Hand-over after the visit to the garden dealer group

They want a robotic lawn mower to sell with the charging station and boundary wire they already stock. Their buyers have family gardens and want the lawn kept short without attending to it, with the clippings left on it. They expect to take 15,000 a year.

What it must do:
- Look after 1,200 m² with a 230 mm cut, going over the whole lawn at least every three days at 10 working hours a day.
- Mow for 140 minutes on a charge.
- Climb 40% slopes on dry grass.
- Cut at any height from 30 to 50 mm, set by the owner without tools.
- Survive running into stones and low kerbs at full speed, every day.
- Go home when it rains, and take settings both at the mower and by phone.

Limits:
- The station's roof allows 680 mm length, 430 mm width and 340 mm height.
- At most 10 kg, because owners carry it one-handed, with the blades facing away from them.
- It lives outdoors all season in sun and rain, and people will hose it down: IP45.
- Safety to EN 50636-2-107. The customer stressed a stop control on top that works however it is hit, and blades at rest within 2 seconds of a stop or a lift.

The station is fixed. It supplies 29.4 V at 3.3 A through two sprung shoes, 20 mm apart, one each side of the mower's centre line. They touch from below, 130 mm behind the nose (give or take 8 mm), and work between 42 and 48 mm above the ground. The mower drives onto them forwards.

Works cost should stay under 350 euros, or the dealers can't hold their shelf price. They would rather lose a comfort feature than go over it.

---

**How far, how steep, how long**

I start from 36 rpm on 200 mm wheels, which is 0.38 m/s. With a 230 mm cut, one perfect pass over 1,200 m² takes 1,200 / (0.23 × 0.38), or 3.8 hours. A mower that wanders inside a wire covers ground about three times, so I allow 11.5 hours: five runs of 140 minutes. By chance that still misses about 5% (e⁻³). Each charge takes about 2 hours (5 Ah at 3.3 A, less toward the end), so the lawn needs some 22 of the 30 hours available.

I expect a mean draw of 50 W. That is 117 Wh a run, so a 25.2 V, 5 Ah pack (126 Wh) is enough while new, if that draw holds. Seven cells in series also suit the station's 29.4 V.

At 9 kg on a 40% slope, gravity pulls back with 33 N and grass with about 8 N. On a 100 mm radius, two wheels need 2.05 N m each.

**Why the blades sit between the wheels**

Two driven rear wheels steer by their difference in speed, and casters carry the nose. The cutter could swap places with the casters, but with the same 180 mm from blade tip to nose the mower would be about 775 mm long. Between axle and casters it comes to 610 mm.

A single caster would be cheaper. It would stand on the centre line just ahead of the cutter, where the station's shoes must touch. Two casters, 164 mm apart, leave room for a keel that carries the contacts. The caster wheels swing past the blade shield with about 3 mm to spare, which fixes their distance from the cutter.

The battery goes behind the axle. About two thirds of the weight should then rest on the drive wheels; with the pack at the nose it would be under 60%.

**Drive wheels on a short cartridge**

Each wheel has a 36 mm brushless gearmotor, 139:1, rated 3 N m with a 7.7 N m peak. Both lie in line across the chassis, with 38 mm between their tails for the leads.

The gearbox shouldn't carry kerb knocks, so the wheel runs on its own axle in two 6801 bearings, 11 mm apart. With the whole 88 N on one wheel and 40 N of side scrub at the tread, the outer bearing sees 88 × 27.5/11 + 40 × 100/11 = 584 N, against a static rating of about 1 kN. A wider span would be kinder, but the seal and wheel hub need the room.

A 3 mm key takes the torque into the axle, and two flats take it into the wheel. At 7.7 N m the edges of the plastic socket see roughly 46 MPa, so the controller must not hold a stall.

**Casters that meet kerbs and feel a lift**

A kerb lower than the skirt meets the caster first. The mower carries ½ × 9 × 0.38² = 0.65 J. If wheel, fork and tower yield 5 mm together, the peak is about 260 N. At 52 mm below the lower bush that puts some 285 MPa into the 7.85 mm spindle, so it needs drawn stainless wire. The sharp corner at its collar can double that, so it needs a radius there before release. Its fatigue, and the fork's 10 mm socket at some 90 MPa, have still to be worked out. Six ribs brace each tower.

The spindle can drop 5 mm when the nose is lifted, taking a magnet away from a Hall sensor. That senses a lifted nose without another mechanism.

**A cutter that moves in its own cup**

The 57 mm blade motor drives the disc directly at 3,400 rpm, a tip speed of 41 m/s. A belt would add parts that dislike wet grass. Motor, disc and shield rise together in a cup that slides in a drum of the chassis, so the shield keeps over 6 mm from the blade tips at every height, and 5 mm from a blade that is swinging back. A bellows closes the sliding gap.

A motorised height setting would need a fourth motor, its driver and a position sensor. The cost aim rules it out. A 12 × 3 screw with a knob under the lid covers 30 mm in ten turns and locks itself.

Two steel blades under the disc are cranked 5 mm down, so the disc and its screw heads run clear of the stubble. Two shorter ones above it clear clippings from the shield. All are ground on both edges, so the disc can run either way. Each swings freely on the 7 mm shoulder of one screw, which is 0.3 mm longer than the blade is thick. At 3,400 rpm a cutting blade of 14 g, centred 88 mm out, pulls with about 160 N, or 3 MPa on its 6 × 9.5 mm insert, and 13 MPa at its mouth, as the pull tips it.

**A dry room under a loose shell**

Sealing the whole outer shell would mean sealing something that must move when it bumps. Instead, tub and cover form a closed room, with a 4 mm silicone cord squeezed to 3 mm by 14 screws. The shell rides over it on four rubber posts. Magnets near its nose and just ahead of the axle move over three-axis Hall sensors, which tell a bump and its side.

**Stopping it**

A plain push button tilts and jams when hit at its edge. This one swings on trunnions 70 mm behind its middle, so a press anywhere turns it. Its middle travels 4 mm, and 2 mm opens the switch. It opens a sealed switch and clears a latch on the main board, which cuts the motor rail and brakes all three motors without the controller.

I put the cutter's inertia at 0.001 kg m² (0.25 kg at 65 mm). Stopping from 356 rad/s in 2 s takes 0.18 N m on average; the motor's peak is 0.3 N m.

**What 15,000 a year asks of each piece**

Thermoformed shells would need trimming and separate bosses, so the plastics are injection moulded, with draft and thin, even walls.
- Hood, skirt, tail, arches, lid, button and hub caps: ASA, for sunlight.
- Tub, cup, shield, wheels, handle and battery door: PP-GF30. The treads are TPE, moulded over the wheels. The red wheels need a UV-stabilised grade.
- Cover: PC-ABS, to which the keypad sticks.
- Bearing housings, caster forks and blade disc: PA6-GF30, for strength. Caster wheels: two identical PA6 halves, welded.
- Sliding and snapping pieces, such as knob, lift bridge and studs: acetal.
- Axles and height screw: turned stainless. Blade hub: turned aluminium. Caster spindles and pins: cold headed.
- Blades, contacts and motor plates: stamped. The blades are then hardened and ground.
- Posts and bellows: pressed EPDM. Gaskets and battery pad: die cut.
- Stop spring: coiled stainless wire. The three circuit boards: FR4.

Motors, bearings, seals, battery pack, switch, keypad, display and fasteners are bought.

**Leads, assembly and getting back in**

Eight-core leads leave the wheel motors along their axes, so each motor can enter through its bore in the tub. The blade motor's lead has slack for the travel, and the cover's leads have loops that let it be held up while they are unplugged.

The tub takes drives, casters and contacts first, then cutter unit, lift and boards. The cover closes it; battery, handle, wheels, shield and disc follow, and the finished shell snaps on last. The battery comes out from below after six screws. With a wheel off, four more free its bearing cartridge.

**Against the brief**

- 1,200 m² in three days: about 22 of 30 hours by calculation, with some 5% missed. Steering toward the rest must be worked out; to be tested on real lawns.
- 230 mm cut: met; the blade corners run on a 115 mm radius.
- 140 minutes: 151 by calculation with a new pack at 50 W; to be tested in thick grass. A pack aged to 80% gives about two hours, a miss. Before release the pack needs 3.5 Ah cells of the same size, for 169 minutes at that age.
- 40% slope: torque is met, 2.05 of 3 N m. Grip needs a friction of about 0.6 from the toothed treads, and more when it backs uphill; to be tested, and barred by the controller if it slips.
- Cutting height: met, 25 to 55 mm for the 30 to 50 asked, stepless.
- Kerbs and stones: to be tested. The spindles have little to spare. Fixed blades would pass a stone's blow into the disc, and a cracked disc could throw a blade, so each blade swings on its screw and folds back; it may cut less well in thick grass. In reverse, a stone 46 to 76 mm high meets the handle and not the shell, so no bump sensor feels it; before release the controller must stop on wheel current. A low stone between the casters meets the blade shield, whose strength isn't shown yet and needs a sum.
- Rain, settings, phone: provided for, with two electrodes on top, keypad and display, and Wi-Fi, whose range in the garden is to be tested.
- Size: met, 610 × 382 × 302 mm of 680 × 430 × 340.
- Mass: about 9 of 10 kg estimated; to be weighed.
- Carrying: the finger gap of about 25 mm isn't shown to fit large bare hands and is tight for gloves; the bar must move back before release. The bar lies at the tail, so the blades can face away. Its channel sees about 10 MPa (90 N × 190 mm / 4 on some 430 mm³); PP-GF30 bears some 70.
- IP45: to be tested. The closed cup also keeps the blade motor's heat in, so a thermistor lets the controller ease off.
- EN 50636-2-107 and the 2 second stop: missed so far, when only the tail is lifted and in the guarding at the sides; the rest is to be tested. Lifting only the tail is sensed by tilt, or once the casters leave the ground; that is the weakest point. Tilt trips late, as it must allow for 40% slopes, so before release the handle and the shell must each sense a lift and stop the blades. How far the handle may give, how its sensor is sealed, and whether the shell's magnets rise enough on the rubber posts to tell a lift from a bump have still to be worked out. The skirt's outside is also only about 75 mm from the blades at the sides. Before release it needs tines there that reach lower and keep out hands and feet, to be tested with the standard's probes; they may catch on kerbs. Their reach, their gaps and a form that a stone doesn't break at full speed have still to be worked out. The model lacks both these tines and the lift sensing in handle and shell.
- Station: met; the contact faces lie 45 mm above the ground (42 to 48 asked), 20 mm apart, and are flat from 119 to 146 mm behind the nose, past the shoes' 122 to 138.
- 350 euros: not costed, which must be done before release. The hand-set height, direct-driven cutter, plain caster bushes and identical caster halves serve it.

design.py (build123d, millimetres) builds the pieces and their assembly, and ends with product, the parts list, where each made piece names the folder of its shop programs. Its other words: bodies: what moves as one, the first standing still; joins: how the copies of a body hold; joints: a tree, each at 0 in the pose drawn; holds_by: the pair that keeps a setting, or hand, or load; lifted: off the floor for this move; flexible: thin and springy; stops: copies that meet at the end of a range; couples: gears, screws, belts and cables; followers: pushed along until they touch; rolls: how it runs on the floor; springs: their two ends; cables: drawn only; order: each copy with the way it comes from, and how far; show: about six seconds of the product at work; along: threaded on before the wire is fixed; slings: cloth or cord fast to two bodies; in_place: wound, tied or threaded where it sits; yearly: how many are made in a year; spec: the ratings, loads, sizes and flows of such a product; turn: leaves its place by turning; drives: what moves each axis; unit: two parts of one bought reducer or screw. Part 1 of 4:

FILE: design.py
"""Robotic lawn mower for 1,200 square metres: two driven rear wheels, two casters and a 230 mm mulching disc.

Sizes are in the mower's own frame: x forward, y to its left, z up, origin on the ground under the rear axle.
POSE turns that frame so that the nose points to -y.
"""
import math
from functools import cache
from itertools import accumulate

from build123d import *


SIDES = (-1, 1)  # right, left
BOSS, PILOT, CLEAR = 8.4, 3.3, 4.6  # for thread-forming screws 4.2
SMALL_BOSS, SMALL_PILOT, SMALL_CLEAR = 6.4, 2.3, 3.3  # for thread-forming screws 2.9

# ---- Shell. Each ring is half of a crease, (x, y, z) from the tail to the nose
SHELL_WALL, SKIRT_WALL, SEAM, CREASE_RADIUS, GATE_LAND = 2.5, 3, 0.6, 4, 0.5
HOOD_RINGS = (
    [(-152, 0, 141), (-149, 100, 141), (-143, 170, 141), (30, 172, 141), (170, 170, 141), (290, 161, 141), (366, 150, 141), (399, 132, 141), (410, 97, 141), (416, 48, 141), (418, 0, 141)],
    [(-73, 0, 276), (-69, 95, 275), (-57, 161, 273), (46, 160, 258), (148, 158, 241), (268, 152, 215), (334, 143, 203), (366, 125, 197), (377, 90, 193), (382, 45, 191), (383, 0, 191)],
    [(-57, 0, 301), (-52, 88, 297), (-40, 147, 290), (50, 147, 279), (134, 146, 266), (241, 139, 244), (295, 131, 232), (320, 113, 229), (327, 81, 229), (330, 40, 230), (331, 0, 230)])
SKIRT_RINGS = (
    [(90, 0, 44), (90, 191, 44), (225, 188, 41), (320, 180, 43), (413, 168, 47), (440, 151, 49), (453, 118, 50), (462, 62, 52), (465, 0, 52)],
    [(90, 0, 95), (90, 189, 95), (225, 186, 88), (320, 178, 82), (408, 166, 76), (435, 149, 76), (447, 117, 75), (456, 62, 75), (459, 0, 75)],
    [(90, 0, 101), (90, 182, 101), (223, 179, 94), (315, 171, 89), (399, 160, 84), (425, 143, 84), (436, 113, 84), (444, 60, 84), (447, 0, 85)],
    [(90, 0, 150), (90, 173, 150), (215, 170, 143), (300, 165, 137), (377, 156, 136), (405, 140, 135), (416, 108, 135), (423, 57, 135), (425, 0, 135)])
TAIL_RINGS = (
    [(-146, 0, 76), (-144, 100, 76), (-140, 175, 76), (-60, 177, 76), (-60, 0, 76)],
    [(-129, 0, 185), (-125, 100, 185), (-117, 169, 185), (-60, 170, 185), (-60, 0, 185)])
ROOF_CREST, ROOF_RADIUS, CROWN_RADIUS = (-165, 306), 1680, 830
DECK_TILT, DECK_HEIGHT = 10.6, 304
SKIRT_FOOT = [(80, 45), (130, 43), (225, 41), (320, 43), (413, 47), (520, 55)]
SEAM_LINE = [(80, 153), (187, 145), (273, 137), (350, 126), (368, 137), (379, 140), (480, 140)]
SHOULDER, HEEL_RADIUS = 2, 8  # the skirt's bevel under the seam, and its corner at the wheel
SEAM_TABS = [((279, 303, 12, 1), 162), ((400, 425, 12, 1), 82)]  # where the hood's rim stands on the skirt: plan, and distance from the middle
SKIRT_OPENING = [(70, 158), (185, 157), (200, 131), (232, 131), (248, 151), (305, 145), (320, 131), (325, 116), (350, 116), (372, 108), (384, 80)]
NOSE_PANEL_HALF, NOSE_PANEL_FOOT, NOSE_PANEL_TOP = 80, 104, 120
TAIL_FOOT, TAIL_TOP, GRIP_HALF, GRIP_TOP = 76, 185, 66, 122
TAIL_OPENING = [(-50, 140), (-76, 140), (-76, 122), (-96, 118), (-108, 98), (-114, 60)]
TOWERS = [(216, 143, 218), (336, 127, 188)]  # where the hood stands on the skirt
HOOD_FEET = [(400, 22, 140), (-105, 130, TAIL_TOP)]
RAIN_X, RAIN_Y, RAIN_Z = -86, 11, 232

# ---- Top. Half outlines (x, y) that lie at a depth below the roof
CHANNEL = [(-125, 0), (-125, 98), (30, 89), (190, 79), (290, 68), (390, 53), (390, 0)]
CHANNEL_LEAN, TRAY_FRONT, PANEL_DEPTH, TRAY_DEPTH = 22, 257, 7, 22
LID_WALL, LID_FOOT, DISH_DEPTH, DISH_TILT = 2.2, 14, 4, 1.7
LID_RINGS = (
    (LID_FOOT, [(-63, 0), (-57, 81), (65, 76), (180, 68), (250, 60), (252, 0)]),
    (5.5, [(-60, 0), (-54, 79), (65, 73), (180, 65), (245, 57), (247, 0)]),
    (0, [(-53, 0), (-48, 73), (65, 65), (180, 57), (238, 50), (240, 0)]))
DISH_RINGS = (
    (2 * DISH_DEPTH, [(38, 0), (39, 18), (46, 33), (64, 38), (120, 38), (190, 35), (275, 29), (275, 0)]),
    (0, [(25, 0), (27, 22), (37, 41), (60, 48), (120, 47), (190, 44), (275, 38), (275, 0)]))
HINGE_X, HINGE_Y, HINGE_Z, HINGE_FOOT, HINGE_LUG, LID_OPEN = 241, 64.8, 243, 230, 57.3, 119  # the eyes stand beside the lid, clear of its nose
HINGE_HOLE, HINGE_MOUTH, HINGE_EYE, HINGE_WIDTH, HINGE_LEAN = 3.25, 2.5, 3.8, 4, 35  # each mouth leans back, the way an overbent lid pulls
HINGE_PRESS, HINGE_PIN = 2.94, 12  # for a grooved pin of 3
LID_REST, MAGNET_SEAT, DRAIN = (-40, 58, 281), (6.15, 3.2), (230, 247, 52, 4)
BUTTON_X, BUTTON_Z, BUTTON_TILT, BUTTON_WALL, BUTTON_SKIRT, BUTTON_BLEND = 84, 288, 5, 2.2, 15, 1.5
BUTTON_PLAN = (-30, 31, 28, 24, 5)  # rear, front, their half widths, corner radius
BUTTON_ARM, BUTTON_SWING, PIVOT_Y, PIVOT_D, SADDLE_WIDTH, KEEPER_OFFSET = 70, 3.3, 60, 5, 3.2, 6.6  # the button swings on two trunnions, 4 mm at its middle
PIVOT_X, PIVOT_Z = BUTTON_X - BUTTON_ARM, BUTTON_Z - BUTTON_SKIRT + BUTTON_ARM * math.tan(math.radians(BUTTON_TILT))
KEEPERS, KEEPER_Z = [(PIVOT_X - KEEPER_OFFSET, s * PIVOT_Y) for s in SIDES], PIVOT_Z + PIVOT_D / 2 + 0.15
YOKE, YOKE_THICKNESS = [(35, 26), (PIVOT_X, 46), (PIVOT_X, 58), (30, 58), (62, 26)], 2.8  # half outline
STEM_D, STEM_FOOT, STEM_BORE, FOOT_D, FOOT_THICKNESS = 8, 256, 12, 32, 3
SPRING_D, SPRING_WIRE, SPRING_FOOT, SPRING_TOP = 15, 1, 266, 283
REAR_MAGNET, REAR_MAGNET_SIZE, FRONT_MAGNET, FRONT_MAGNET_SIZE = (45, 0, 262), (8, 4), (322, 0, 183), (15, 8)  # each over a three-axis Hall sensor
KNOB_OPENING, SCALE_BAY, SCALE_BAY_Y = 88, (165, 208, 22, 6), -44

# ---- Wheel arch: the crease of its outer face and its seam with the hood, from rear to front
ARCH_CREASE = [(-131, 191, 60), (-124, 190, 112), (-113, 189, 150), (-94, 187, 198), (-75, 186, 226), (-54, 186, 244), (-10, 186, 241), (32, 186, 236), (58, 186, 231), (75, 187, 224), (88, 187, 214), (112, 188, 183), (141, 189, 137), (176, 191, 80)]
ARCH_SEAM = [(-134, 173, 60), (-127, 171, 112), (-117, 169, 152), (-99, 165, 204), (-82, 162, 238), (-63, 161, 262), (-15, 161, 257), (34, 162, 250), (70, 162, 244), (92, 163, 237), (109, 164, 225), (143, 167, 189), (183, 170.5, 147), (229, 175, 96)]
ARCH_TOE, ARCH_CORNER = [(158, 190, 98), (163, 183, 98), (187, 171, 146)], 5
ARCH_RADIUS, ARCH_FACE, ARCH_LEAN, ARCH_HEEL, ARCH_SOLE = 111, 191, 1.6, 68, 97
ARCH_BACK = 159.5  # where its rear lip ends
ARCH_SCREWS, ARCH_PAD = [(-46, 165.7, 216), (42, 165, 218), (105, 169.6, 167)], 3.9

# ---- Drive wheel; z = 0 at its outer face
AXLE_Z, WHEEL_FACE, TREAD_WIDTH = 100, 190, 44
TEETH, TOOTH_ROOT, RIM_RADIUS, CAP_RADIUS, RIM_DISH = 30, 91, 87, 70, 8
NOTCH_TURN, NOTCH_DEPTH, NOTCH_WIDTH, DIMPLE_D, DIMPLE_DEPTH = 52, 2.5, 7, 4, 0.4
CAP_WALL, CAP_CROWN, SCOOP_CENTRE, SCOOP_RADIUS, SCOOP_FLOOR = 2.2, 3, (110, -75), 125, 7.5
WEB_DEPTH, WHEEL_WALL, HUB_DEPTH, LABYRINTH_DEPTH, WHEEL_RIBS = 15, 2.5, 31, 38, 8
CAP_SOCKET, HOOK_LEDGE, HOOK_BARB = CAP_RADIUS + 0.2, -WEB_DEPTH - WHEEL_WALL - 3, 0.8
HOOK_TURNS, HOOK_HALF, HOOK_LEAN, HOOK_CATCH, HOOK_ROOT = range(15, 360, 90), 4.6, 4, HOOK_LEDGE - HOOK_BARB - 0.05, -RIM_DISH - 2.1

# ---- Wheel drive
GEAR_RATIO, GEARMOTOR_D, GEARMOTOR_LENGTH, GEARMOTOR_CIRCLE = 139, 36, 102, 28
PLATE_Y, PLATE_SIDE, PLATE_THICKNESS, MOUNT_PITCH, GASKET_GAP = 121, 60, 2, 48, 0.8
PLATE_CORNER, PLATE_BORE, PLATE_HOLE, MOUNTS = 6, 18.1, 3.3, [(a * MOUNT_PITCH / 2, b * MOUNT_PITCH / 2) for a in SIDES for b in SIDES]
GASKET_BORE, GASKET_D, GASKET_THICKNESS = 38, 47, 1
HOUSING_Y, HOUSING_LENGTH, BEARING_Y, SEAL_Y = PLATE_Y + PLATE_THICKNESS, 35, (138, 149), 154
BEARING_SEAT, SEAT_FLOORS = 20.92, (BEARING_Y[0] + 5 - HOUSING_Y, BEARING_Y[1] - HOUSING_Y)  # bored for the outer rings of 6801 bearings
AXLE_Y, AXLE_D, AXLE_COLLAR, AXLE_FLATS, SHAFT_D, AXLE_SOCKET, AXLE_THREAD = 124, 11.97, 20, 9, 8, 13, 13
KEY_WIDTH, KEY_LENGTH, KEY_TOP, KEYWAY_TOP = 3, 10, 5.2, 5.4  # key 3 x 3 x 10 to DIN 6885; the tops are measured from the axis
KEYWAY_RELIEF = (10.5, 1.6, 11.2)  # groove for the broach's chips: start, width, diameter
AXLE_SHOULDER, AXLE_STEP, AXLE_LENGTH = BEARING_Y[0] - AXLE_Y, WHEEL_FACE - HUB_DEPTH - AXLE_Y, WHEEL_FACE - WEB_DEPTH - AXLE_Y

# ---- Casters
CASTER_X, CASTER_Y, CASTER_TRAIL, CASTER_RADIUS, CASTER_WIDTH, CASTER_DISH = 336, 82, 20, 37, 38, 24
FORK_TOP, FORK_GAP, FORK_HALF, SPINDLE_D, CASTER_DROP = 86, 23, 26.2, 7.85, 5
SPINDLE_ROOT, SPINDLE_COLLAR, SPINDLE_LENGTH, PIN_D, PIN_HOLE, PIN_LENGTH = 10, 3, 49, 6, 6.2, 56
CASTER_TOWER_TOP, CASTER_TOWER_D, BUSH_FLANGE, BUSH_SEAT = 124, 16, 1, 10  # reamed H7 for flanged bushes 8 x 10 x 10
CASTER_RIBS, CASTER_RIB_REACH, TOWER_CAP_GRIP = 6, 30, 10  # ribs brace each tower up to its cap
FORK_CROWN, FORK_BOSS, FORK_FILLET = 4, 16.4, 1.5

# ---- Chassis
TUB_REAR, TUB_FRONT, TUB_HALF, TUB_CORNER, TUB_WALL, TUB_DRAFT = -92, 360, 108, 22, 3, 1.5
REAR_FLOOR, FRONT_FLOOR, FLOOR_STEP, RIM_Z, EAR_Z, EAR_OUT = 60, 90, (34, 46), 150, 146, 10
COVER_SCREWS = [*((x, s * (TUB_HALF + EAR_OUT)) for x in (-55, 48, 135, 222, 309) for s in SIDES), *((x, s * 48) for x in (TUB_REAR - EAR_OUT, TUB_FRONT + EAR_OUT) for s in SIDES)]
COVER_WALL, COVER_DECK, COVER_NOSE, COVER_SLOPE, CORD = 2.6, 205, 178, (222, 262), 4
CONSOLE, CONSOLE_TOP, WINDOW = (-58, 54, 50, 10), 257, (0, 30, 25, 2)
NIB_D, NIB_PINCH = 2.4, 0.7  # pairs of nibs in the cover's groove hold the cord
NIBS = [*((x, s * TUB_HALF) for x in range(-62, 331, 49) for s in SIDES), *((x, y) for x in (TUB_REAR, TUB_FRONT) for y in range(-78, 79, 52))]
SWITCH_Z, PLUNGER_TOP, RAIN_PLUG, RAIN_PLUG_HEIGHT, VENT = 240, STEM_FOOT - FOOT_THICKNESS, (-71, -40), 20, (-71, 40)
POSTS = [(x, s * y, z) for x, y, z in ((-36, 73, COVER_DECK + 13), (292, 82, COVER_NOSE + 3)) for s in SIDES]
POST_HEIGHT, POST_D, POST_SPIGOT, SPIGOT_HEIGHT, STUD_FLANGE = 32, 20, 7.4, 2.5, 2
STUD_NECK, STUD_BARB, POST_BEAD = 5.2, 6.6, 4  # radii, and the height of the bead that the barb catches under
WELL, WELL_TOP, BATTERY_SIZE, BATTERY_Z, LEAD_HOLE = (-72, -26, 71, 5), 137, (43, 139, 71), 62, (-59, 36)
WELL_X = (WELL[0] + WELL[1]) / 2
DOOR_SCREWS = [(WELL_X + s * 32, y) for s in SIDES for y in (-60, 0, 60)]
DOOR_GAP, DOOR_WALL, DOOR_SEAL, DOOR_SEAL_INSIDE, DOOR_FOAM, PAD, PAD_THICKNESS, PAD_HOLE = 1.5, 3, 4.5, -0.8, 2.4, (-22.5, 22.5, 70.5, 4.5), 6, 16
HANDLE_Y, HANDLE_BAR, HANDLE_WIDTH, HANDLE_HEIGHT, HANDLE_WALL = 95, -123, 16, 14, 2.8
HANDLE_SCREWS = [(x, s * HANDLE_Y) for x in (-66, -36) for s in SIDES]
KEEL, KEEL_Z, KEEL_DRAFT = (303, 349, 21, 6), 46, 2  # carries the charging contacts below the skirt's nose
CONTACT_X, CONTACT_Y, CONTACT_WIDTH, CONTACT_THICKNESS, CONTACT_SEAL = 314, 10, 12, 0.8, 1.15
CONTACT_TAIL, CONTACT_RISE, CONTACT_BEND, CONTACT_HOLE = 7, 12, 4, 4.2
CONTACT_FLOOR, HEAD_SEAL = KEEL_Z + TUB_WALL + 8, 0.75  # the terminals stand on bosses, above any condensate
CONTACT_REACH = KEEL[1] + 0.5 - CONTACT_X
CLIPS = [(x, s * 94) for x in (135, 250) for s in SIDES]

# ---- Cutter, drawn at the middle of its travel
CUTTER_X, CUT_HEIGHT, CUT_TRAVEL, CUT_RADIUS = 170, 40, 15, 115
BLADE_THICKNESS, BLADE_WIDTH, BLADE_ROOT, BLADE_PIVOT, BLADE_HOLE_D, BLADE_SHOULDER = 1.5, 24, 62, 74, 7.3, (7, 1.8)  # each blade swings on its screw's shoulder: diameter, length
BLADE_BEVEL, BLADE_LAND, BLADE_CORNER = 25, 0.2, 1
BLADE_CRANK, CRANK_ANGLE, CRANK_RADIUS, CRANK_START, EDGE_START = 5, 45, 2.5, 81, 90  # the cutting blades step down, so that only their edges touch the stubble
BLADE_TIP, CLEARING_TIP = round(math.sqrt(CUT_RADIUS ** 2 - (BLADE_WIDTH / 2) ** 2), 1), 100
CUTTING_SPOTS, CLEARING_SPOTS = [(s * BLADE_PIVOT, 0) for s in SIDES], [(0, s * BLADE_PIVOT) for s in SIDES]
DISC_Z, DISC_RADIUS, DISC_WEB, DISC_BOSS = CUT_HEIGHT + BLADE_CRANK + BLADE_THICKNESS, 86, 3, 9.5
INSERT_D = 6  # the maker's hole for heat-set inserts M5, as long as the bosses are high; their knurl melts into its wall and isn't drawn
HUB_Z, HUB_D, HUB_FLANGE, HUB_NECK, HUB_HEIGHT, HUB_PILOT, HUB_PILOT_D, HUB_CIRCLE, HUB_SET_Z = DISC_Z + DISC_WEB, 38, 7, 17, 17.5, 2.5, 13.9, 28, 10.5
CUP_Z, CUP_FLOOR, CUP_TOP, CUP_RADIUS, CUP_WALL, CUP_DRAFT, CUP_EAR = 67.5, 3.5, 160, 44, 2.8, 0.5, 53
MOTOR_D, MOTOR_LENGTH, MOTOR_CIRCLE, SHIELD_CIRCLE, MOTOR_SEAL, MOTOR_CORD = 57, 56, 38, 70, 48, 2
SHIELD_RADIUS, SHIELD_WALL, SHIELD_FOOT = 124.5, 3, 37
DRUM_TOP, DRUM_BORE, BRIDGE_Z = 122, 89.4, 170
ROD_Y, ROD_FOOT, ROD_LENGTH, ROD_SOCKET, ROD_SEAT = 73, 139, 60, 6.15, 8
LEAD_D, LEAD_PITCH, COLLAR_D, LEAD_TIP, LEAD_COLLAR, LEAD_BOSS, KNOB_Z, LEAD_TOP = 12, 3, 16, 146, 195, 198, 212.3, 228
NUT_TOP = LEAD_COLLAR - CUT_TRAVEL - BRIDGE_Z
NUT_FOOT = NUT_TOP - 16
LEAD_CLIP = BRIDGE_Z + NUT_FOOT - CUT_TRAVEL - 0.9  # underside of the clip that stops the nut
KNOB_D, KNOB_HEIGHT, KNOB_RIM, KNOB_SEAT, KNOB_FLUTES = 44, 42, 8, LEAD_TOP - KNOB_Z, 10
POINTER, POINTER_D, POINTER_LENGTH, POINTER_PRESS, POINTER_GRIP = (18, -45), 6, 65, 5.9, 10  # its top is read against the scale
WIPER_D, WIPER_SEAT, WIPER_HEIGHT, SCALE_OFFSET, SCALE_HALF, SCALE_STEP = 12, 11.4, 4, 8, 8, 5
SCALE_X, SCALE_Y, SCALE_MIDDLE = CUTTER_X + POINTER[0], POINTER[1] - SCALE_OFFSET, BRIDGE_Z + POINTER_LENGTH

# ---- Boards as (rear x, front x, half width, corner radius), with their screws and plugs
BOARD = 1.6
MAIN_BOARD, MAIN_Z = (-48, 102, 85, 4), 148
MAIN_SCREWS = [(-40, -62), (-40, 62), (58, -78), (58, 78), (95, 0)]
SENSOR_BOARD, SENSOR_Z, SENSOR_SCREWS = (316, 349, 94, 4), 141, [(332, -56), (332, 56)]
DISPLAY_BOARD, DISPLAY_Z = (-49, 49, 41, 4), CONSOLE_TOP - 11
DISPLAY_SCREWS = [(x, s * 35) for x in (-43, 39) for s in SIDES]
MOTOR_PLUGS = [(14, -65), (14, 65), (84, -46)]  # right wheel, left wheel, cutter
POWER_PLUGS, POWER_PITCH, POWER_PIN = [(-34, 36), (84, -15)], 3.96, 1.7  # battery, charger; JST VH
SMALL_PLUGS = [(-38, -36), (84, 16)]  # rain electrodes, stop switch
SIGNAL_PLUGS = [(84, 50), (-36, -2)]  # sensor board, display board
SENSOR_PLUG, DISPLAY_PLUG, KEYPAD_SOCKET, LCD_X = (330, 0), (-38, 2), (-40, -21), 15
KEYPAD_TAIL, KEYS = (-46, -KEYPAD_SOCKET[1]), [*((x, y) for x in (-33, -15) for y in (-27, -9, 9, 27)), (3, -36)]  # the last key switches the mower on and off
PLUG_HEIGHT = {"motor": 17, "power": 16, "signal": 10}


# ---------------------------------------------------------------- Plain solids and sketches

def lean(degrees):
    return math.tan(math.radians(degrees))


def circle(count, diameter, start=0.0):
    """Places on a bolt circle."""
    turns = [math.radians(start + 360 * k / count) for k in range(count)]
    return [(diameter / 2 * math.cos(t), diameter / 2 * math.sin(t)) for t in turns]


def section(points):
    """A closed (radius, z) outline, to be revolved about z."""
    return Face(Wire.make_polygon([(r, 0, z) for r, z in points]))


def slab(points, plane, start, end):
    """A polygon on the plane, drawn out along its normal."""
    face = Face(Wire.make_polygon([plane.from_local_coords((u, v, start)) for u, v in points]))
    return Solid.extrude(face, plane.z_dir * (end - start))


def post(x, y, start, end, d, draft=0.0, plane=Plane.XY):
    """A round of diameter d at start that widens by draft toward end."""
    at = Plane(plane.from_local_coords((x, y, start)), plane.x_dir, plane.z_dir * math.copysign(1, end - start))
    length = abs(end - start)
    return Solid.make_cone(d / 2, d / 2 + length * lean(draft), length, at) if draft else Solid.make_cylinder(d / 2, length, at)


def pilot(x, y, mouth, end, d=PILOT, plane=Plane.XY):
    """The drafted hole for a thread-forming screw."""
    return post(x, y, mouth, end, d + 0.1, -0.55, plane)


def bore_with_lead_in(d, mouth, end, flare):
    """An upright bore whose lower mouth widens by flare a side."""
    return Solid.revolve(section([(0, mouth), (d / 2 + flare, mouth), (d / 2, mouth + 2), (d / 2, end), (0, end)]), 360, Axis.Z)


def rounded(plan, grow=0.0, z=0.0, y=0.0):
    """A rectangle (rear x, front x, half width, corner radius) at height z."""
    x0, x1, half, radius = plan
    with BuildSketch() as sketch:
        with Locations(((x0 + x1) / 2, y)):
            RectangleRounded(x1 - x0 + 2 * grow, 2 * (half + grow), max(radius + grow, 0.3))
    return sketch.face().moved(Pos(0, 0, z))


def drafted(plan, start, end, draft=0.0, grow=0.0, y=0.0):
    """The rectangle at start, widening by draft toward end."""
    return Solid.make_loft([rounded(plan, g, z, y).outer_wire() for g, z in ((grow, start), (grow + abs(end - start) * lean(draft), end))], ruled=True)


def rib(points, thickness, at=Location()):
    """A rib with the (x, z) outline, as thick as given at its first corner and drafted away from it."""
    root = points[0][1]
    way = math.copysign(1, sum(z - root for _, z in points))
    half = lambda z: thickness / 2 - way * (z - root) * lean(0.6)
    return Solid.make_loft([Wire.make_polygon([(x, s * half(z), z) for x, z in points]) for s in SIDES], ruled=True).moved(at)


def across(side, y=0.0):
    """A frame on the rear axle, y from the middle, with z pointing outward."""
    return Pos(0, side * y, AXLE_Z) * Rot(-90 * side, 0, 0)


def sideways(x, y, z, length, d, draft=0.0):
    """A round that starts at the point and runs along y."""
    return post(0, 0, 0, length, d, draft, Plane((x, y, z), (1, 0, 0), (0, 1, 0)))


def under(line, rise=0.0, reach=300):
    """All that lies under a line of the side view."""
    return slab([(line[0][0], -60), *((x, z + rise) for x, z in line), (line[-1][0], -60)], Plane.XZ, -reach, reach)


def both(points):
    return [*points, *((x, -y) for x, y in reversed(points))]


# ---------------------------------------------------------------- The shell's faceted forms

def sunk(rings, wall):
    """The rings of a faceted form, moved in by one wall."""
    net = [[Vector(p) for p in ring] for ring in rings]
    moved = []
    for i, ring in enumerate(net):
        moved.append([])
        for j, point in enumerate(ring):
            bands = [a for a in (i - 1, i) if 0 <= a < len(net) - 1]
            normals = [(net[a + 1][j] - net[a][j]).cross(ring[b] - ring[b + 1]).normalized() for a in bands for b in (j - 1, j) if 0 <= b < len(ring) - 1]
            shift = Vector()
            for _ in range(6):
                shift += sum((n * (wall - n.dot(shift)) for n in normals), Vector()) * 1.5 / len(normals)
            moved[-1].append(point + Vector(shift.X, shift.Y if point.Y else 0, shift.Z))
    return moved


def carried(ring, toward, plane):
    """The ring carried along its rulings onto a plane."""
    return [p + (q - p) * ((plane.origin - p).dot(plane.z_dir) / (q - p).dot(plane.z_dir)) for p, q in zip(ring, toward)]


def spacing(points):
    return [0, *accumulate((Vector(q) - Vector(p)).length ** 0.8 for p, q in zip(points, points[1:]))]


def faceted(rings, corners, wall, low, high):
    """A symmetric solid, ruled from ring to ring between two planes, with upright creases at the corners."""
    net = sunk(rings, wall)
    net = [carried(net[0], net[1], low), *net[1:-1], carried(net[-1], net[-2], high)]
    count = 2 * len(rings[0]) - 2
    whole = lambda ring: [*ring, *(Vector(p.X, -p.Y, p.Z) for p in ring[-2:0:-1])] * 2
    cuts = sorted([*corners, *(count - c for c in corners)])
    runs = [(a, b + 1) for a, b in zip(cuts, [*cuts[1:], cuts[0] + count])]
    guide = whole([Vector(p) for p in rings[1]])
    return Solid.make_loft([Wire([Edge.make_spline(ring[a:b], parameters=spacing(guide[a:b])) for a, b in runs]) for ring in map(whole, net)], ruled=True)


def roof_z(x, y=0.0, depth=0.0):
    """Height of the roof, a crowned arc, or of a face that lies at a depth below it."""
    reach = ROOF_RADIUS - CROWN_RADIUS + math.sqrt((CROWN_RADIUS - depth) ** 2 - y * y)
    return ROOF_CREST[1] - ROOF_RADIUS + math.sqrt(reach ** 2 - (x - ROOF_CREST[0]) ** 2)


@cache
def under_roof(depth=0.0):
    x, half = ROOF_CREST[0], 230
    crown = Edge.make_three_point_arc(*((x, y, roof_z(x, y, depth)) for y in (-half, 0, half)))
    sides = Wire.make_polygon([crown @ 1, (x, half, 20), (x, -half, 20), crown @ 0], close=False)
    return Solid.revolve(Face(Wire([crown, *sides.edges()])), 25, Axis((x, 0, ROOF_CREST[1] - ROOF_RADIUS), (0, 1, 0)))


def deck(offset):
    """A plane that slopes as the roof does."""
    return Plane((0, 0, DECK_HEIGHT), (1, 0, -lean(DECK_TILT)), (lean(DECK_TILT), 0, 1)).offset(offset)


def on_roof(rings):
    return [[(x, y, roof_z(x, y, depth)) for x, y in points] for depth, points in rings]


@cache
def hood_blank(wall=0.0):
    """Flanks and chamfer band, without the roof."""
    return faceted(HOOD_RINGS, [2], wall, Plane.XY.offset(110), deck(6))


@cache
def hood_form(wall=0.0):
    """The hood as a solid with its channel and the rain sensor's shelf, less one wall all round."""
    form = (hood_blank(wall) & under_roof(wall)).solid()
    if not wall:
        form = form.fillet(CREASE_RADIUS, [e for e in form.edges() if (e @ 0).Z > 200 and (e @ 1).Z > 200 and e.length > 100])
    foot = [(x, y and y - TRAY_DEPTH * lean(CHANNEL_LEAN)) for x, y in CHANNEL]
    channel = faceted(on_roof(((TRAY_DEPTH, foot), (0, CHANNEL))), [1, 5], -wall, deck(-56), deck(10))
    step = slab([(TRAY_FRONT + wall - 4, 180), (480, 100), (480, 300), (TRAY_FRONT + wall + 4, 300)], Plane.XZ, -150, 150)
    floor = under_roof(TRAY_DEPTH + wall) + (under_roof(PANEL_DEPTH + wall) & step)
    shelf = drafted((RAIN_X - 40, RAIN_X + 8, RAIN_Y + 11, 5), RAIN_Z - wall, 310, 2, wall)
    return (form - (channel - floor) - shelf).solid()


def hood_trim(rise=0.0):
    """What lies under the hood's rim."""
    tabs = [drafted(plan, 120, 150, y=s * y) - under(SEAM_LINE, 0.05 + rise) for plan, y in SEAM_TABS for s in SIDES]
    return under([(-260, TAIL_TOP), (-20, TAIL_TOP), *SEAM_LINE, (560, SEAM_LINE[-1][1])], SEAM + rise) + wheel_room(ARCH_RADIUS + 3 + rise) - tabs


@cache
def skirt_form(wall=0.0):
    """The skirt as a solid up to its flange, with the sunk panel in its nose, less one wall all round."""
    form = faceted(SKIRT_RINGS, [1, 4], wall, Plane.XY.offset(34), Plane.XY.offset(160))
    if not wall:
        form = form.fillet(CREASE_RADIUS, [e for e in form.edges() if 60 < (e @ 0).Z < 110 and 60 < (e @ 1).Z < 110 and e.center().X > 100 and e.length > 100])
    form = (form & under(SEAM_LINE, -wall)).solid()
    if not wall:
        form = form.chamfer(SHOULDER, None, [e for e in form.edges() if min((e @ 0).Z, (e @ 1).Z) > 120 and e.geom_type != GeomType.LINE and e.center().X > 100])
    slant = [(b[1], b[0] + (a[0] - b[0]) * (b[2] - NOSE_PANEL_TOP) / (b[2] - a[2])) for a, b in zip(SKIRT_RINGS[2][-3:], SKIRT_RINGS[3][-3:])]
    (edge_y, edge_x), (_, middle_x), half = slant[0], slant[2], NOSE_PANEL_HALF + wall
    wires, wide = [], half + 10
    for z in (NOSE_PANEL_FOOT - 8, NOSE_PANEL_TOP + 14):
        back = wall + (z - NOSE_PANEL_TOP) * lean(8)
        corner = middle_x - back - (middle_x - edge_x) * (wide / edge_y) ** 2
        arc = Edge.make_three_point_arc((corner, -wide, z), (middle_x - back, 0, z), (corner, wide, z))
        wires.append(Wire([arc, *Wire.make_polygon([arc @ 1, (470, wide, z), (470, -wide, z), arc @ 0], close=False).edges()]))
    with BuildSketch(Plane.YZ.offset(400)) as outline:
        with Locations((0, NOSE_PANEL_FOOT - wall)):
            Trapezoid(2 * half, 26, 94, align=(Align.CENTER, Align.MIN))
        fillet(outline.vertices().group_by(Axis.Y)[0], 5 + wall)
    return (form - (Solid.make_loft(wires, ruled=True) & Solid.extrude(outline.sketch.face(), (60, 0, 0)))).solid()


def skirt_trim():
    """What lies under the skirt's foot and behind its heel."""
    trim = (under(SKIRT_FOOT) + wheel_room(ARCH_RADIUS)).solid()
    return trim.fillet(HEEL_RADIUS, [trim.edges().filter_by(Axis.Y).sort_by_distance((ARCH_RADIUS, 0, SKIRT_FOOT[0][1]))[0]])


@cache
def tail_form(wall=0.0):
    return faceted(TAIL_RINGS, [2, 3], wall, Plane.XY.offset(TAIL_FOOT - 8), Plane.XY.offset(TAIL_TOP - wall))


def tail_trim(rise=0.0):
    """What lies under the tail's rim, with the opening for the hand."""
    rim = [(-300, 0), (-300, TAIL_FOOT), (-GRIP_HALF - 14, TAIL_FOOT), (-GRIP_HALF, GRIP_TOP - 8), (-GRIP_HALF + 10, GRIP_TOP)]
    return slab([(y, z + rise) for y, z in (*rim, *((-y, z) for y, z in reversed(rim)))], Plane.YZ, -260, 60)


def wheel_room(radius, reach=300):
    """The round opening over a wheel, widening toward the ground."""
    with BuildPart() as room:
        with BuildSketch(Plane.XZ):
            with BuildLine():
                arc = CenterArc((0, AXLE_Z), radius, 3.5, 168.5)
                Polyline(arc @ 1, (arc @ 1) + (arc % 1) * 150, (arc @ 0) - (arc % 0) * 140, arc @ 0)
            make_face()
        extrude(amount=reach, both=True)
    return room.part.solid()


@cache
def arch_form(wall=0.0):
    """The left wheel arch as a solid, less one wall all round."""
    crease, seam = sunk((ARCH_CREASE, ARCH_SEAM), wall)
    face = Plane((0, ARCH_FACE - wall, ARCH_HEEL), (1, 0, 0), (0, 1, lean(ARCH_LEAN)))
    rings = (carried(crease, seam, face), carried(seam, crease, Plane.XZ.offset(-ARCH_BACK)))
    runs = (slice(ARCH_CORNER + 1), slice(ARCH_CORNER, None))
    form = Solid.make_loft([Wire([*(Edge.make_spline(r[run], parameters=spacing(ARCH_CREASE[run])) for run in runs), Edge.make_line(r[-1], r[0])]) for r in rings], ruled=True)
    if not wall:
        form = form.fillet(CREASE_RADIUS, form.faces().sort_by(Axis.Y)[-1].edges().filter_by(lambda e: e.center().Z > 100))
    a, b, c = map(Vector, ARCH_TOE)
    return form.split(Plane(a, z_dir=(b - a).cross(c - a)).offset(wall), Keep.TOP)


@cache
def arch_backing(gap):
    """Hood, skirt and tail as the arch lies against them."""
    skirt = faceted(SKIRT_RINGS, [1, 4], -gap, Plane.XY.offset(34), Plane.XY.offset(160)) & under(SEAM_LINE, gap)
    return [hood_blank(-gap) - under([(-260, TAIL_TOP - 4), (-20, TAIL_TOP - 4), (80, 120), (480, 120)]), skirt, tail_form(-gap)]


def arch_trim():
    """What lies under the arch's two feet."""
    feet, land = [(-260, 0), (-260, ARCH_HEEL), (0, ARCH_HEEL), (20, ARCH_SOLE), (330, ARCH_SOLE), (330, 0)], ARCH_FACE - 1.6
    return Solid.make_loft([Wire.make_polygon([(x, y, z and z + max(land - y, 0) * lean(3.5)) for x, z in feet]) for y in (100, land, 260)], ruled=True)


@cache
def lid_form(wall=0.0):
    """The lid as a solid with its sunk panel, less one wall all round."""
    form = faceted(on_roof(LID_RINGS), [1, 4], wall, deck(-40), deck(2)) & under_roof(wall)
    front = LID_RINGS[-1][1][-1][0]
    floor = under_roof(DISH_DEPTH + wall).rotate(Axis((front, 0, roof_z(front)), (0, 1, 0)), -DISH_TILT)
    dish = faceted(on_roof(DISH_RINGS), [6], -wall, deck(-18), deck(3)) - floor
    return (form - dish).solid()


def button_form(start, end, draft, grow=0.0, tilt=BUTTON_TILT):
    """The stop button's outline under its sloping top, widening by draft from start to end."""
    x0, x1, w0, w1, radius = BUTTON_PLAN
    wires = []
    for z, g in ((start, grow), (end, grow + abs(end - start) * lean(draft))):
        face = Face(Wire.make_polygon(both([(x0 - g, w0 + g), (x1 + g, w1 + g)])))
        wires.append(face.fillet_2d(max(radius + g, 1), face.vertices()).outer_wire().moved(Pos(0, 0, z - 6) * Rot(0, tilt, 0)))
    return Solid.make_loft(wires, ruled=True)


@cache
def button_body(wall=0.0):
    body = (button_form(0, 6 - BUTTON_SKIRT - wall, 1.5, -wall) + button_form(0, 6 - wall, -35, -wall)).solid()
    slope = Axis((0, 0, 0), (lean(BUTTON_TILT), 0, 1))
    return body if wall else body.fillet(BUTTON_BLEND, [edge for level in body.edges().group_by(slope, tol_digits=1)[2::2] for edge in level])


# ---------------------------------------------------------------- The chassis' forms

TUB = (TUB_REAR, TUB_FRONT, TUB_HALF, TUB_CORNER)
TOWER_SPOTS = [*((x, y, MAIN_Z - 8) for x, y in MAIN_SCREWS if x > FLOOR_STEP[1]), *((x, y, SENSOR_Z - 8) for x, y in SENSOR_SCREWS), (CUTTER_X, ROD_Y, ROD_FOOT)]


@cache
def tub_form(wall=0.0):
    """The tub as a solid with its keel, hollowed from below for the battery and the towers, less one wall all round."""
    top = RIM_Z + (5 if wall else 0)
    form = drafted(TUB, top, REAR_FLOOR - 5, -TUB_DRAFT, (top - RIM_Z) * lean(TUB_DRAFT) - wall)
    floor = under([(-120, REAR_FLOOR), (FLOOR_STEP[0] - wall * 0.7, REAR_FLOOR), (FLOOR_STEP[1] - wall * 0.7, FRONT_FLOOR), (400, FRONT_FLOOR)], wall)
    steps = floor.edges().filter_by(Axis.Y).filter_by(lambda e: 0 < e.center().X < 100)
    form = (form - floor.fillet(8, steps)).solid()
    side = lambda e: max((e @ 0).Z, (e @ 1).Z) < FRONT_FLOOR + wall + 1 and not (abs((e @ 0).Y + (e @ 1).Y) < 1e-3 and 0 < e.center().X < 100)
    form = form.fillet(4.5 - wall, [e for e in form.edges() if side(e)])
    well = drafted(WELL, REAR_FLOOR - 1, WELL_TOP + wall, -0.6, wall)
    towers = [post(x, y, z - TUB_WALL + wall, FRONT_FLOOR - 1, 8 + 2 * wall * 0.8, 2) for x, y, z in TOWER_SPOTS]
    keel = drafted(KEEL, KEEL_Z + wall, FRONT_FLOOR + wall + 1, KEEL_DRAFT, -wall)
    keel = keel.fillet(CONTACT_BEND - wall, keel.faces().sort_by(Axis.Z)[0].edges())
    return (form.cut(well, *towers) + keel).solid()


@cache
def cover_form(wall=0.0):
    """The cover's dome as a solid with console and pedestals, less one wall all round."""
    foot = EAR_Z - (3 if wall else 0)
    dome = drafted(TUB, foot, COVER_DECK + 5, -4, (RIM_Z + 3 - foot) * lean(4) - TUB_WALL - 1.4 - wall)
    deck_line = [(-120, COVER_DECK), (COVER_SLOPE[0] - wall * 0.3, COVER_DECK), (COVER_SLOPE[1] - wall * 0.3, COVER_NOSE), (400, COVER_NOSE)]
    console = drafted(CONSOLE, CONSOLE_TOP - wall, COVER_DECK - 8, 3, -wall)
    pedestals = [post(x, y, z - wall, z - 22, POST_D + 4 - 2 * wall, 5) for x, y, z in POSTS]
    return (dome & under(deck_line, -wall)).fuse(console, post(BUTTON_X, 0, SWITCH_Z - wall, COVER_DECK - 8, 30 - 2 * wall, 4), *pedestals).clean().solid()


def cup_radius(z):
    return CUP_RADIUS + (z - CUP_Z) * lean(CUP_DRAFT)


@cache
def cap_form(wall=0.0):
    """The hub cap as a solid dome with its scoop, less one wall."""
    rise = RIM_DISH - CAP_CROWN
    radius = (CAP_RADIUS ** 2 + rise ** 2) / (2 * rise) - wall
    edge = CAP_RADIUS - 0.1 - wall * 0.9
    with BuildPart() as form:
        with Locations((0, 0, -CAP_CROWN - wall - radius)):
            Sphere(radius, rotation=(0, 90, 0))
        add(post(0, 0, -RIM_DISH + 8, -30, 2 * edge - 0.2, 0.7), mode=Mode.INTERSECT)
        with BuildSketch(Plane((*SCOOP_CENTRE, -wall), (1, 0, 0), (0, -1, 0))):
            with BuildLine():
                flank = TangentArc((SCOOP_RADIUS - 9 + wall / 3, -SCOOP_FLOOR), (SCOOP_RADIUS + 3 + wall / 3, 0.5), tangent=(1, 0))
                Polyline(flank @ 1, (0, 0.5), (0, -SCOOP_FLOOR), flank @ 0)
            make_face()
        revolve(axis=Axis((*SCOOP_CENTRE, 0), (0, 0, 1)), mode=Mode.SUBTRACT)
    return form.part.solid()


def flatted(floor, mouth, d, flats, draft=0.0):
    """A socket for a round with two flats."""
    return (post(0, 0, floor, mouth, d, draft) & drafted((-flats / 2, flats / 2, d, 1), floor, mouth, draft)).solid()


def hook_half(z):
    return HOOK_HALF + (z - HOOK_CATCH) * lean(HOOK_LEAN)


def hook_band(start, end, foot):
    """The tapering width of a hook of the hub cap, between two radii."""
    return slab([(-hook_half(foot), foot), (hook_half(foot), foot), (hook_half(HOOK_ROOT), HOOK_ROOT), (-hook_half(HOOK_ROOT), HOOK_ROOT)], Plane.YZ, start, end)


def hook_slits():
    """The slits in the hub cap's rim that free its hooks."""
    foot = -WEB_DEPTH - 1
    outline = ((hook_half(foot), foot), (hook_half(foot) + 2.8, foot), (hook_half(HOOK_ROOT) + 2, HOOK_ROOT), (hook_half(HOOK_ROOT), HOOK_ROOT))
    slit = lambda side: slab([(side * y, z) for y, z in outline], Plane.YZ, CAP_RADIUS - 4, CAP_RADIUS + 2)
    return [slit(side).moved(Rot(0, 0, turn)) for turn in HOOK_TURNS for side in SIDES]


# ---------------------------------------------------------------- Shell

HOOD_BOSSES = [*((x, s * y, z) for x, y, z in (*TOWERS, *HOOD_FEET) for s in SIDES), *((x, y, z + POST_HEIGHT + STUD_FLANGE) for x, y, z in POSTS)]
LID_FEET, HINGE_SEATS = [(LID_REST[0], s * LID_REST[1]) for s in SIDES], [(HINGE_X, s * HINGE_Y) for s in SIDES]


@cache
def make_hood():
    with BuildPart() as room:
        add(hood_form(SHELL_WALL))
        for x, y, z in HOOD_BOSSES:
            add(post(x, y, z, z + 50, BOSS, 0.6) - pilot(x, y, z, z + 50), mode=Mode.SUBTRACT)
        # Seats for the heads of the arches' screws, which fade into the leaning flanks
        add([slab([(x - 5.5, z - 6), (x + 5.5, z - 6), (x + 6, z + 22), (x - 6, z + 22)], Plane.XZ, s * (y - ARCH_PAD), s * (y + 5)) for x, y, z in ARCH_SCREWS for s in SIDES], mode=Mode.SUBTRACT)
        # Cups for the lid's hinge blocks, and a tube that holds the front bump magnet over the chassis' nose
        add([post(x, y, HINGE_FOOT - SHELL_WALL, HINGE_Z, SMALL_BOSS + 2 * SHELL_WALL, 1) for x, y in HINGE_SEATS], mode=Mode.SUBTRACT)
        (x, y, z), (d, height) = FRONT_MAGNET, FRONT_MAGNET_SIZE
        add(post(x, y, z, z + 50, d + 3, 0.6) - [post(x, y, z + height, z, d + 0.1, 0.6), post(x, y, z + height, z + 50, d - 0.6, -0.6)], mode=Mode.SUBTRACT)
        # Under the tray: the collar that the stop button's foot rests against, the rear bump magnet's socket, the ends of the keepers' bosses
        add([post(BUTTON_X, 0, STEM_FOOT, SPRING_FOOT, STEM_BORE + 4, 0.6), post(*REAR_MAGNET, REAR_MAGNET[2] + 9, 12, 1), *(post(x, y, KEEPER_Z - 14.5, KEEPER_Z - 8, BOSS - 0.6, 0.6) for x, y in KEEPERS)], mode=Mode.SUBTRACT)
    (magnet_d, magnet_depth), rest, tray = MAGNET_SEAT, LID_REST[2], roof_z(PIVOT_X, PIVOT_Y, TRAY_DEPTH + SHELL_WALL / 2)
    with BuildPart() as hood:
        add(hood_form())
        add([room.part, hood_trim()], mode=Mode.SUBTRACT)
        add([post(x, y, z, z + 2 * SEAM, BOSS - 0.4) - post(x, y, z, z + 2 * SEAM, PILOT + 0.4) for x, y, z in HOOD_BOSSES[4:8]])  # these set the seam
        # Under the lid: level seats for the stop spring and the lid's magnets
        add([post(BUTTON_X, 0, SPRING_FOOT + 2.5, SPRING_FOOT - 5, SPRING_D + 4, 1) - under_roof(TRAY_DEPTH + SHELL_WALL / 2), *(post(x, y, rest, rest - 5.2, 10, 1) for x, y in LID_FEET)])
        # A saddle for each trunnion of the stop button, with a boss for the washer that keeps it
        for x, y in KEEPERS:
            add([post(x, y, KEEPER_Z, tray + 0.5, BOSS, 0.6), rib([(x, tray + 0.6), (PIVOT_X + 6, tray - 0.6), (PIVOT_X + 5.4, KEEPER_Z - 0.5), (x, KEEPER_Z - 0.5)], SADDLE_WIDTH, Pos(0, y))])
            half = PIVOT_D / 2 + 0.15
            slot = slab([(PIVOT_X - half, PIVOT_Z), (PIVOT_X + half, PIVOT_Z), (PIVOT_X + half + 0.1, KEEPER_Z), (PIVOT_X - half - 0.1, KEEPER_Z)], Plane.XZ, -y - BOSS, -y + BOSS)
            add([slot, sideways(PIVOT_X, y - BOSS, PIVOT_Z, 2 * BOSS, 2 * half), pilot(x, y, KEEPER_Z, KEEPER_Z - 12.6)], mode=Mode.SUBTRACT)
        # Upright pads for the arches' bosses
        add([sideways(x, s * y, z, -s * 2.2, 11, 1) for x, y, z in ARCH_SCREWS for s in SIDES])
        # Openings for the keypad, the height knob and its scale, a drain that the lid's nose swings into, and holes
        add([drafted((CONSOLE[0] + 14, WINDOW[1] + 6, CONSOLE[2] - 7, 6), CONSOLE_TOP, 290, 1), post(CUTTER_X, 0, 234, 265, KNOB_OPENING, 1), drafted(SCALE_BAY, 232, 260, 1, y=SCALE_BAY_Y), drafted(DRAIN, 224, 240, 1)], mode=Mode.SUBTRACT)
        d, height = REAR_MAGNET_SIZE
        add([post(BUTTON_X, 0, STEM_FOOT - 1, SPRING_FOOT + 1, STEM_BORE), post(BUTTON_X, 0, SPRING_FOOT, SPRING_FOOT + 3, SPRING_D + 0.5, 3), post(*REAR_MAGNET, REAR_MAGNET[2] + height, d + 0.1), post(*REAR_MAGNET, REAR_MAGNET[2] + height + 2, d - 1.6, -1),
             *(cut for x, y in HINGE_SEATS for cut in (post(x, y, HINGE_FOOT, HINGE_Z, SMALL_BOSS + 0.3, 1), post(x, y, HINGE_FOOT - SHELL_WALL, HINGE_FOOT, SMALL_CLEAR))), *(post(RAIN_X, s * RAIN_Y, RAIN_Z - 4, RAIN_Z + 1, 4.2) for s in SIDES),
             *(post(x, y, rest - magnet_depth, rest, magnet_d, 0.6) for x, y in LID_FEET),
             *(sideways(x, s * (y + 1), z, -s * (ARCH_PAD + 2), CLEAR) for x, y, z in ARCH_SCREWS for s in SIDES)], mode=Mode.SUBTRACT)
    return hood.part


def tower(x, y, seat, wall=0.0):
    """A hollow tower of the skirt that carries the hood."""
    return post(x, y, seat + (-wall if wall else 2), 118, 14 - 1.6 * wall, 1.5)


@cache
def make_skirt():
    spots = [(x, s * y, z) for x, y, z in TOWERS for s in SIDES]
    with BuildPart() as skirt:
        add(skirt_form())
        add([skirt_form(SKIRT_WALL), skirt_trim()], mode=Mode.SUBTRACT)
        with BuildSketch(Plane.XY.offset(110)):  # the flange's opening, which passes over the chassis
            Polygon(*both(SKIRT_OPENING)[::-1], align=None)
        extrude(amount=60, mode=Mode.SUBTRACT)
        add([tower(*spot) - under(SEAM_LINE, -1) for spot in spots])
        add([tower(*spot, SKIRT_WALL) for spot in spots], mode=Mode.SUBTRACT)
        add([post(x, y, z, z + 3, BOSS + 0.8, 3) for x, y, z in spots], mode=Mode.SUBTRACT)
        add([post(x, y, z - 5, z + 1, CLEAR + 0.4) for x, y, z in HOOD_BOSSES[:6]], mode=Mode.SUBTRACT)
        split(bisect_by=Plane.YZ.offset(SKIRT_RINGS[0][-1][0] - GATE_LAND), keep=Keep.BOTTOM)  # a land for the gate
    return skirt.part


@cache
def make_tail():
    with BuildPart() as tail:
        add(tail_form())
        add([tail_form(SHELL_WALL), tail_trim(), wheel_room(ARCH_RADIUS + 3) - slab(both([(-200, 140), (50, 140)]), Plane.XY, -100, 300)], mode=Mode.SUBTRACT)
        with BuildSketch(Plane.XY.offset(50)):
            Polygon(*both(TAIL_OPENING), align=None)
        extrude(amount=150, mode=Mode.SUBTRACT)
        add([post(x, y, z - 5, z + 1, CLEAR + 0.4) for x, y, z in HOOD_BOSSES[6:8]], mode=Mode.SUBTRACT)
    return tail.part


@cache
def make_left_arch():
    with BuildPart() as arch:
        add(arch_form())
        add([arch_form(SHELL_WALL), wheel_room(ARCH_RADIUS), arch_trim()], mode=Mode.SUBTRACT)
        for backing in arch_backing(SEAM / 2):
            add(backing, mode=Mode.SUBTRACT)
        for x, y, z in ARCH_SCREWS:
            inside = ARCH_FACE - (z - ARCH_HEEL) * lean(ARCH_LEAN) - SHELL_WALL - y
            add(sideways(x, y, z, inside + 0.5, BOSS, 0.6))
            add(sideways(x, y, z, inside, PILOT + 0.1, -0.5), mode=Mode.SUBTRACT)
    return arch.part


@cache
def make_right_arch():
    with BuildPart() as arch:
        add(make_left_arch())
        mirror(about=Plane.XZ, mode=Mode.REPLACE)
    return arch.part


@cache
def make_lid():
    (magnet_d, magnet_depth), rest = MAGNET_SEAT, LID_REST[2]
    with BuildPart() as lid:
        add(lid_form())
        add([lid_form(LID_WALL), under_roof(LID_FOOT)], mode=Mode.SUBTRACT)
        add(button_form(-10, 10, 0, 2.5).moved(Pos(BUTTON_X, 0, BUTTON_Z)), mode=Mode.SUBTRACT)
        # Two feet with a pocket for a magnet, and the lugs for the hinge's pins
        add([post(x, y, rest, roof_z(x, y, 1.2), 8.6, 0.6) - post(x, y, rest, roof_z(x, y, LID_WALL + 0.4), 5.4, -0.6) - post(x, y, rest + magnet_depth, rest, magnet_d, 0.6) for x, y in LID_FEET])
        add([(rib([(-3.5, HINGE_Z - 2.7), (3.5, HINGE_Z - 3.7), (3.8, HINGE_Z + 14), (-7.3, HINGE_Z + 14), (-7, HINGE_Z - 1.8)], 5, Pos(HINGE_X, s * HINGE_LUG, 0)) & lid_form(LID_WALL / 2)) for s in SIDES])
        add([sideways(HINGE_X, s * (HINGE_LUG - 4), HINGE_Z, s * HINGE_PIN, HINGE_PRESS) for s in SIDES], mode=Mode.SUBTRACT)
        split(bisect_by=Plane.YZ.offset(LID_RINGS[0][1][0][0] + GATE_LAND))  # a land for the gate
    return lid.part


@cache
def make_hinge_block():  # origin on the hinge's axis; its open eye keeps the pin when the lid falls open, and lets it go before anything breaks
    foot, half = HINGE_FOOT - HINGE_Z, HINGE_MOUTH / 2
    with BuildPart() as block:
        with BuildSketch(Plane.XZ):
            Circle(HINGE_EYE)
            Rectangle(HINGE_EYE, HINGE_EYE + 1, align=(Align.CENTER, Align.MAX))
            Circle(HINGE_HOLE / 2, mode=Mode.SUBTRACT)
            Polygon((-half, 0), (half, 0), (half, 1.7), (half + 0.8, HINGE_EYE + 0.2), (-half - 0.8, HINGE_EYE + 0.2), (-half, 1.7), align=None, rotation=HINGE_LEAN, mode=Mode.SUBTRACT)
        extrude(amount=HINGE_WIDTH / 2, both=True)
        add(post(0, 0, foot, -HINGE_EYE - 0.1, SMALL_BOSS))
        add(pilot(0, 0, foot, -HINGE_EYE - 1.2, SMALL_PILOT), mode=Mode.SUBTRACT)
    return block.part


def swung(shape):
    """A shape that moves with the stop button, where it lies when the button is fully pressed."""
    return shape.rotate(Axis((PIVOT_X, 0, PIVOT_Z), (0, 1, 0)), BUTTON_SWING)

@cache
def make_stop_button():  # origin in the middle of its top
    stem, seat, coil = STEM_FOOT - BUTTON_Z, SPRING_TOP - BUTTON_Z, SPRING_D / 2
    rim = [(x - BUTTON_X, y, (BUTTON_X - x) * lean(BUTTON_TILT) - BUTTON_SKIRT) for x, y in both(YOKE)]
    with BuildPart() as inside:  # the stem, with four ribs that seat and centre the spring
        add(post(0, 0, stem, 0, STEM_D, 0.5))
        with PolarLocations(0, 4, 45):
            add(rib([(3, 0), (coil + 1.2, 0), (coil + 1, seat), (coil - 1.2, seat), (coil - 1.5, seat - 3), (3, seat - 3)], 1.6))
        add(pilot(0, 0, stem, 2), mode=Mode.SUBTRACT)
        split(bisect_by=Plane(Pos(0, 0, -1) * Rot(0, BUTTON_TILT, 0)), keep=Keep.BOTTOM)
    with BuildPart() as button:
        add(button_body())
        # The yoke lies in the plane of the rim and ends in the two trunnions
        extrude(Face(Wire.make_polygon(rim)), amount=YOKE_THICKNESS, dir=(0, 0, 1))
        add([sideways(-BUTTON_ARM, s * YOKE[1][1], PIVOT_Z - BUTTON_Z, s * (PIVOT_Y + 3 - YOKE[1][1]), PIVOT_D) for s in SIDES])
        add(button_body(BUTTON_WALL), mode=Mode.SUBTRACT)
        add(inside.part)
    return button.part


def make_button_foot():  # z = 0 on its face, which covers the switch's plunger however the shell sways
    r, sink, hole = FOOT_D / 2, 4.05, CLEAR / 2
    with BuildPart() as foot:
        revolve(section([(sink, 0), (r - 0.8, 0), (r, 0.8), (r, FOOT_THICKNESS), (hole, FOOT_THICKNESS), (hole, sink - hole)]))
    return foot.part


def make_stop_spring():  # the envelope of its coils, as fitted
    with BuildPart() as spring:
        with BuildSketch():
            Circle(SPRING_D / 2)
            Circle(SPRING_D / 2 - SPRING_WIRE, mode=Mode.SUBTRACT)
        extrude(amount=SPRING_TOP - SPRING_FOOT)
    return spring.part


def make_shell_post():  # hollow rubber column with a square bead at its mouth
    r, top, hole, bead, socket = POST_D / 2, POST_HEIGHT, POST_SPIGOT / 2, STUD_NECK + 0.1, STUD_BARB + 0.1
    with BuildPart() as column:
        revolve(section([(hole, 0), (r + 1, 0), (r + 1, 3), (r - 1.3, 7), (r - 1.3, top - 10), (r, top - 7), (r, top), (bead + 1, top), (bead, top - 1.5), (bead, top - POST_BEAD),
                         (socket, top - POST_BEAD), (socket, top - 6), (6.1, top - 9), (6.1, 3), (hole, 3)]))
    return column.part


def make_shell_stud():  # snaps into a post; origin on the post's top
    catch = -POST_BEAD - 0.1
    with BuildPart() as stud:
        revolve(section([(2.3, STUD_FLANGE), (9, STUD_FLANGE), (9, 0), (STUD_NECK, 0), (STUD_NECK, catch), (STUD_BARB, catch), (STUD_BARB, catch - 1), (5.2, -10), (4.3, -10), (4.2, -1), (2.3, -1)]))
    return stud.part


# ---------------------------------------------------------------- Chassis

def ear_frame(x, y):
    """A frame on or outside the tub's rim, with x pointing inward."""
    return Pos(x, y, 0) * Rot(0, 0, -math.copysign(90, y) if abs(y) >= TUB_HALF else 180 * (x > 0))
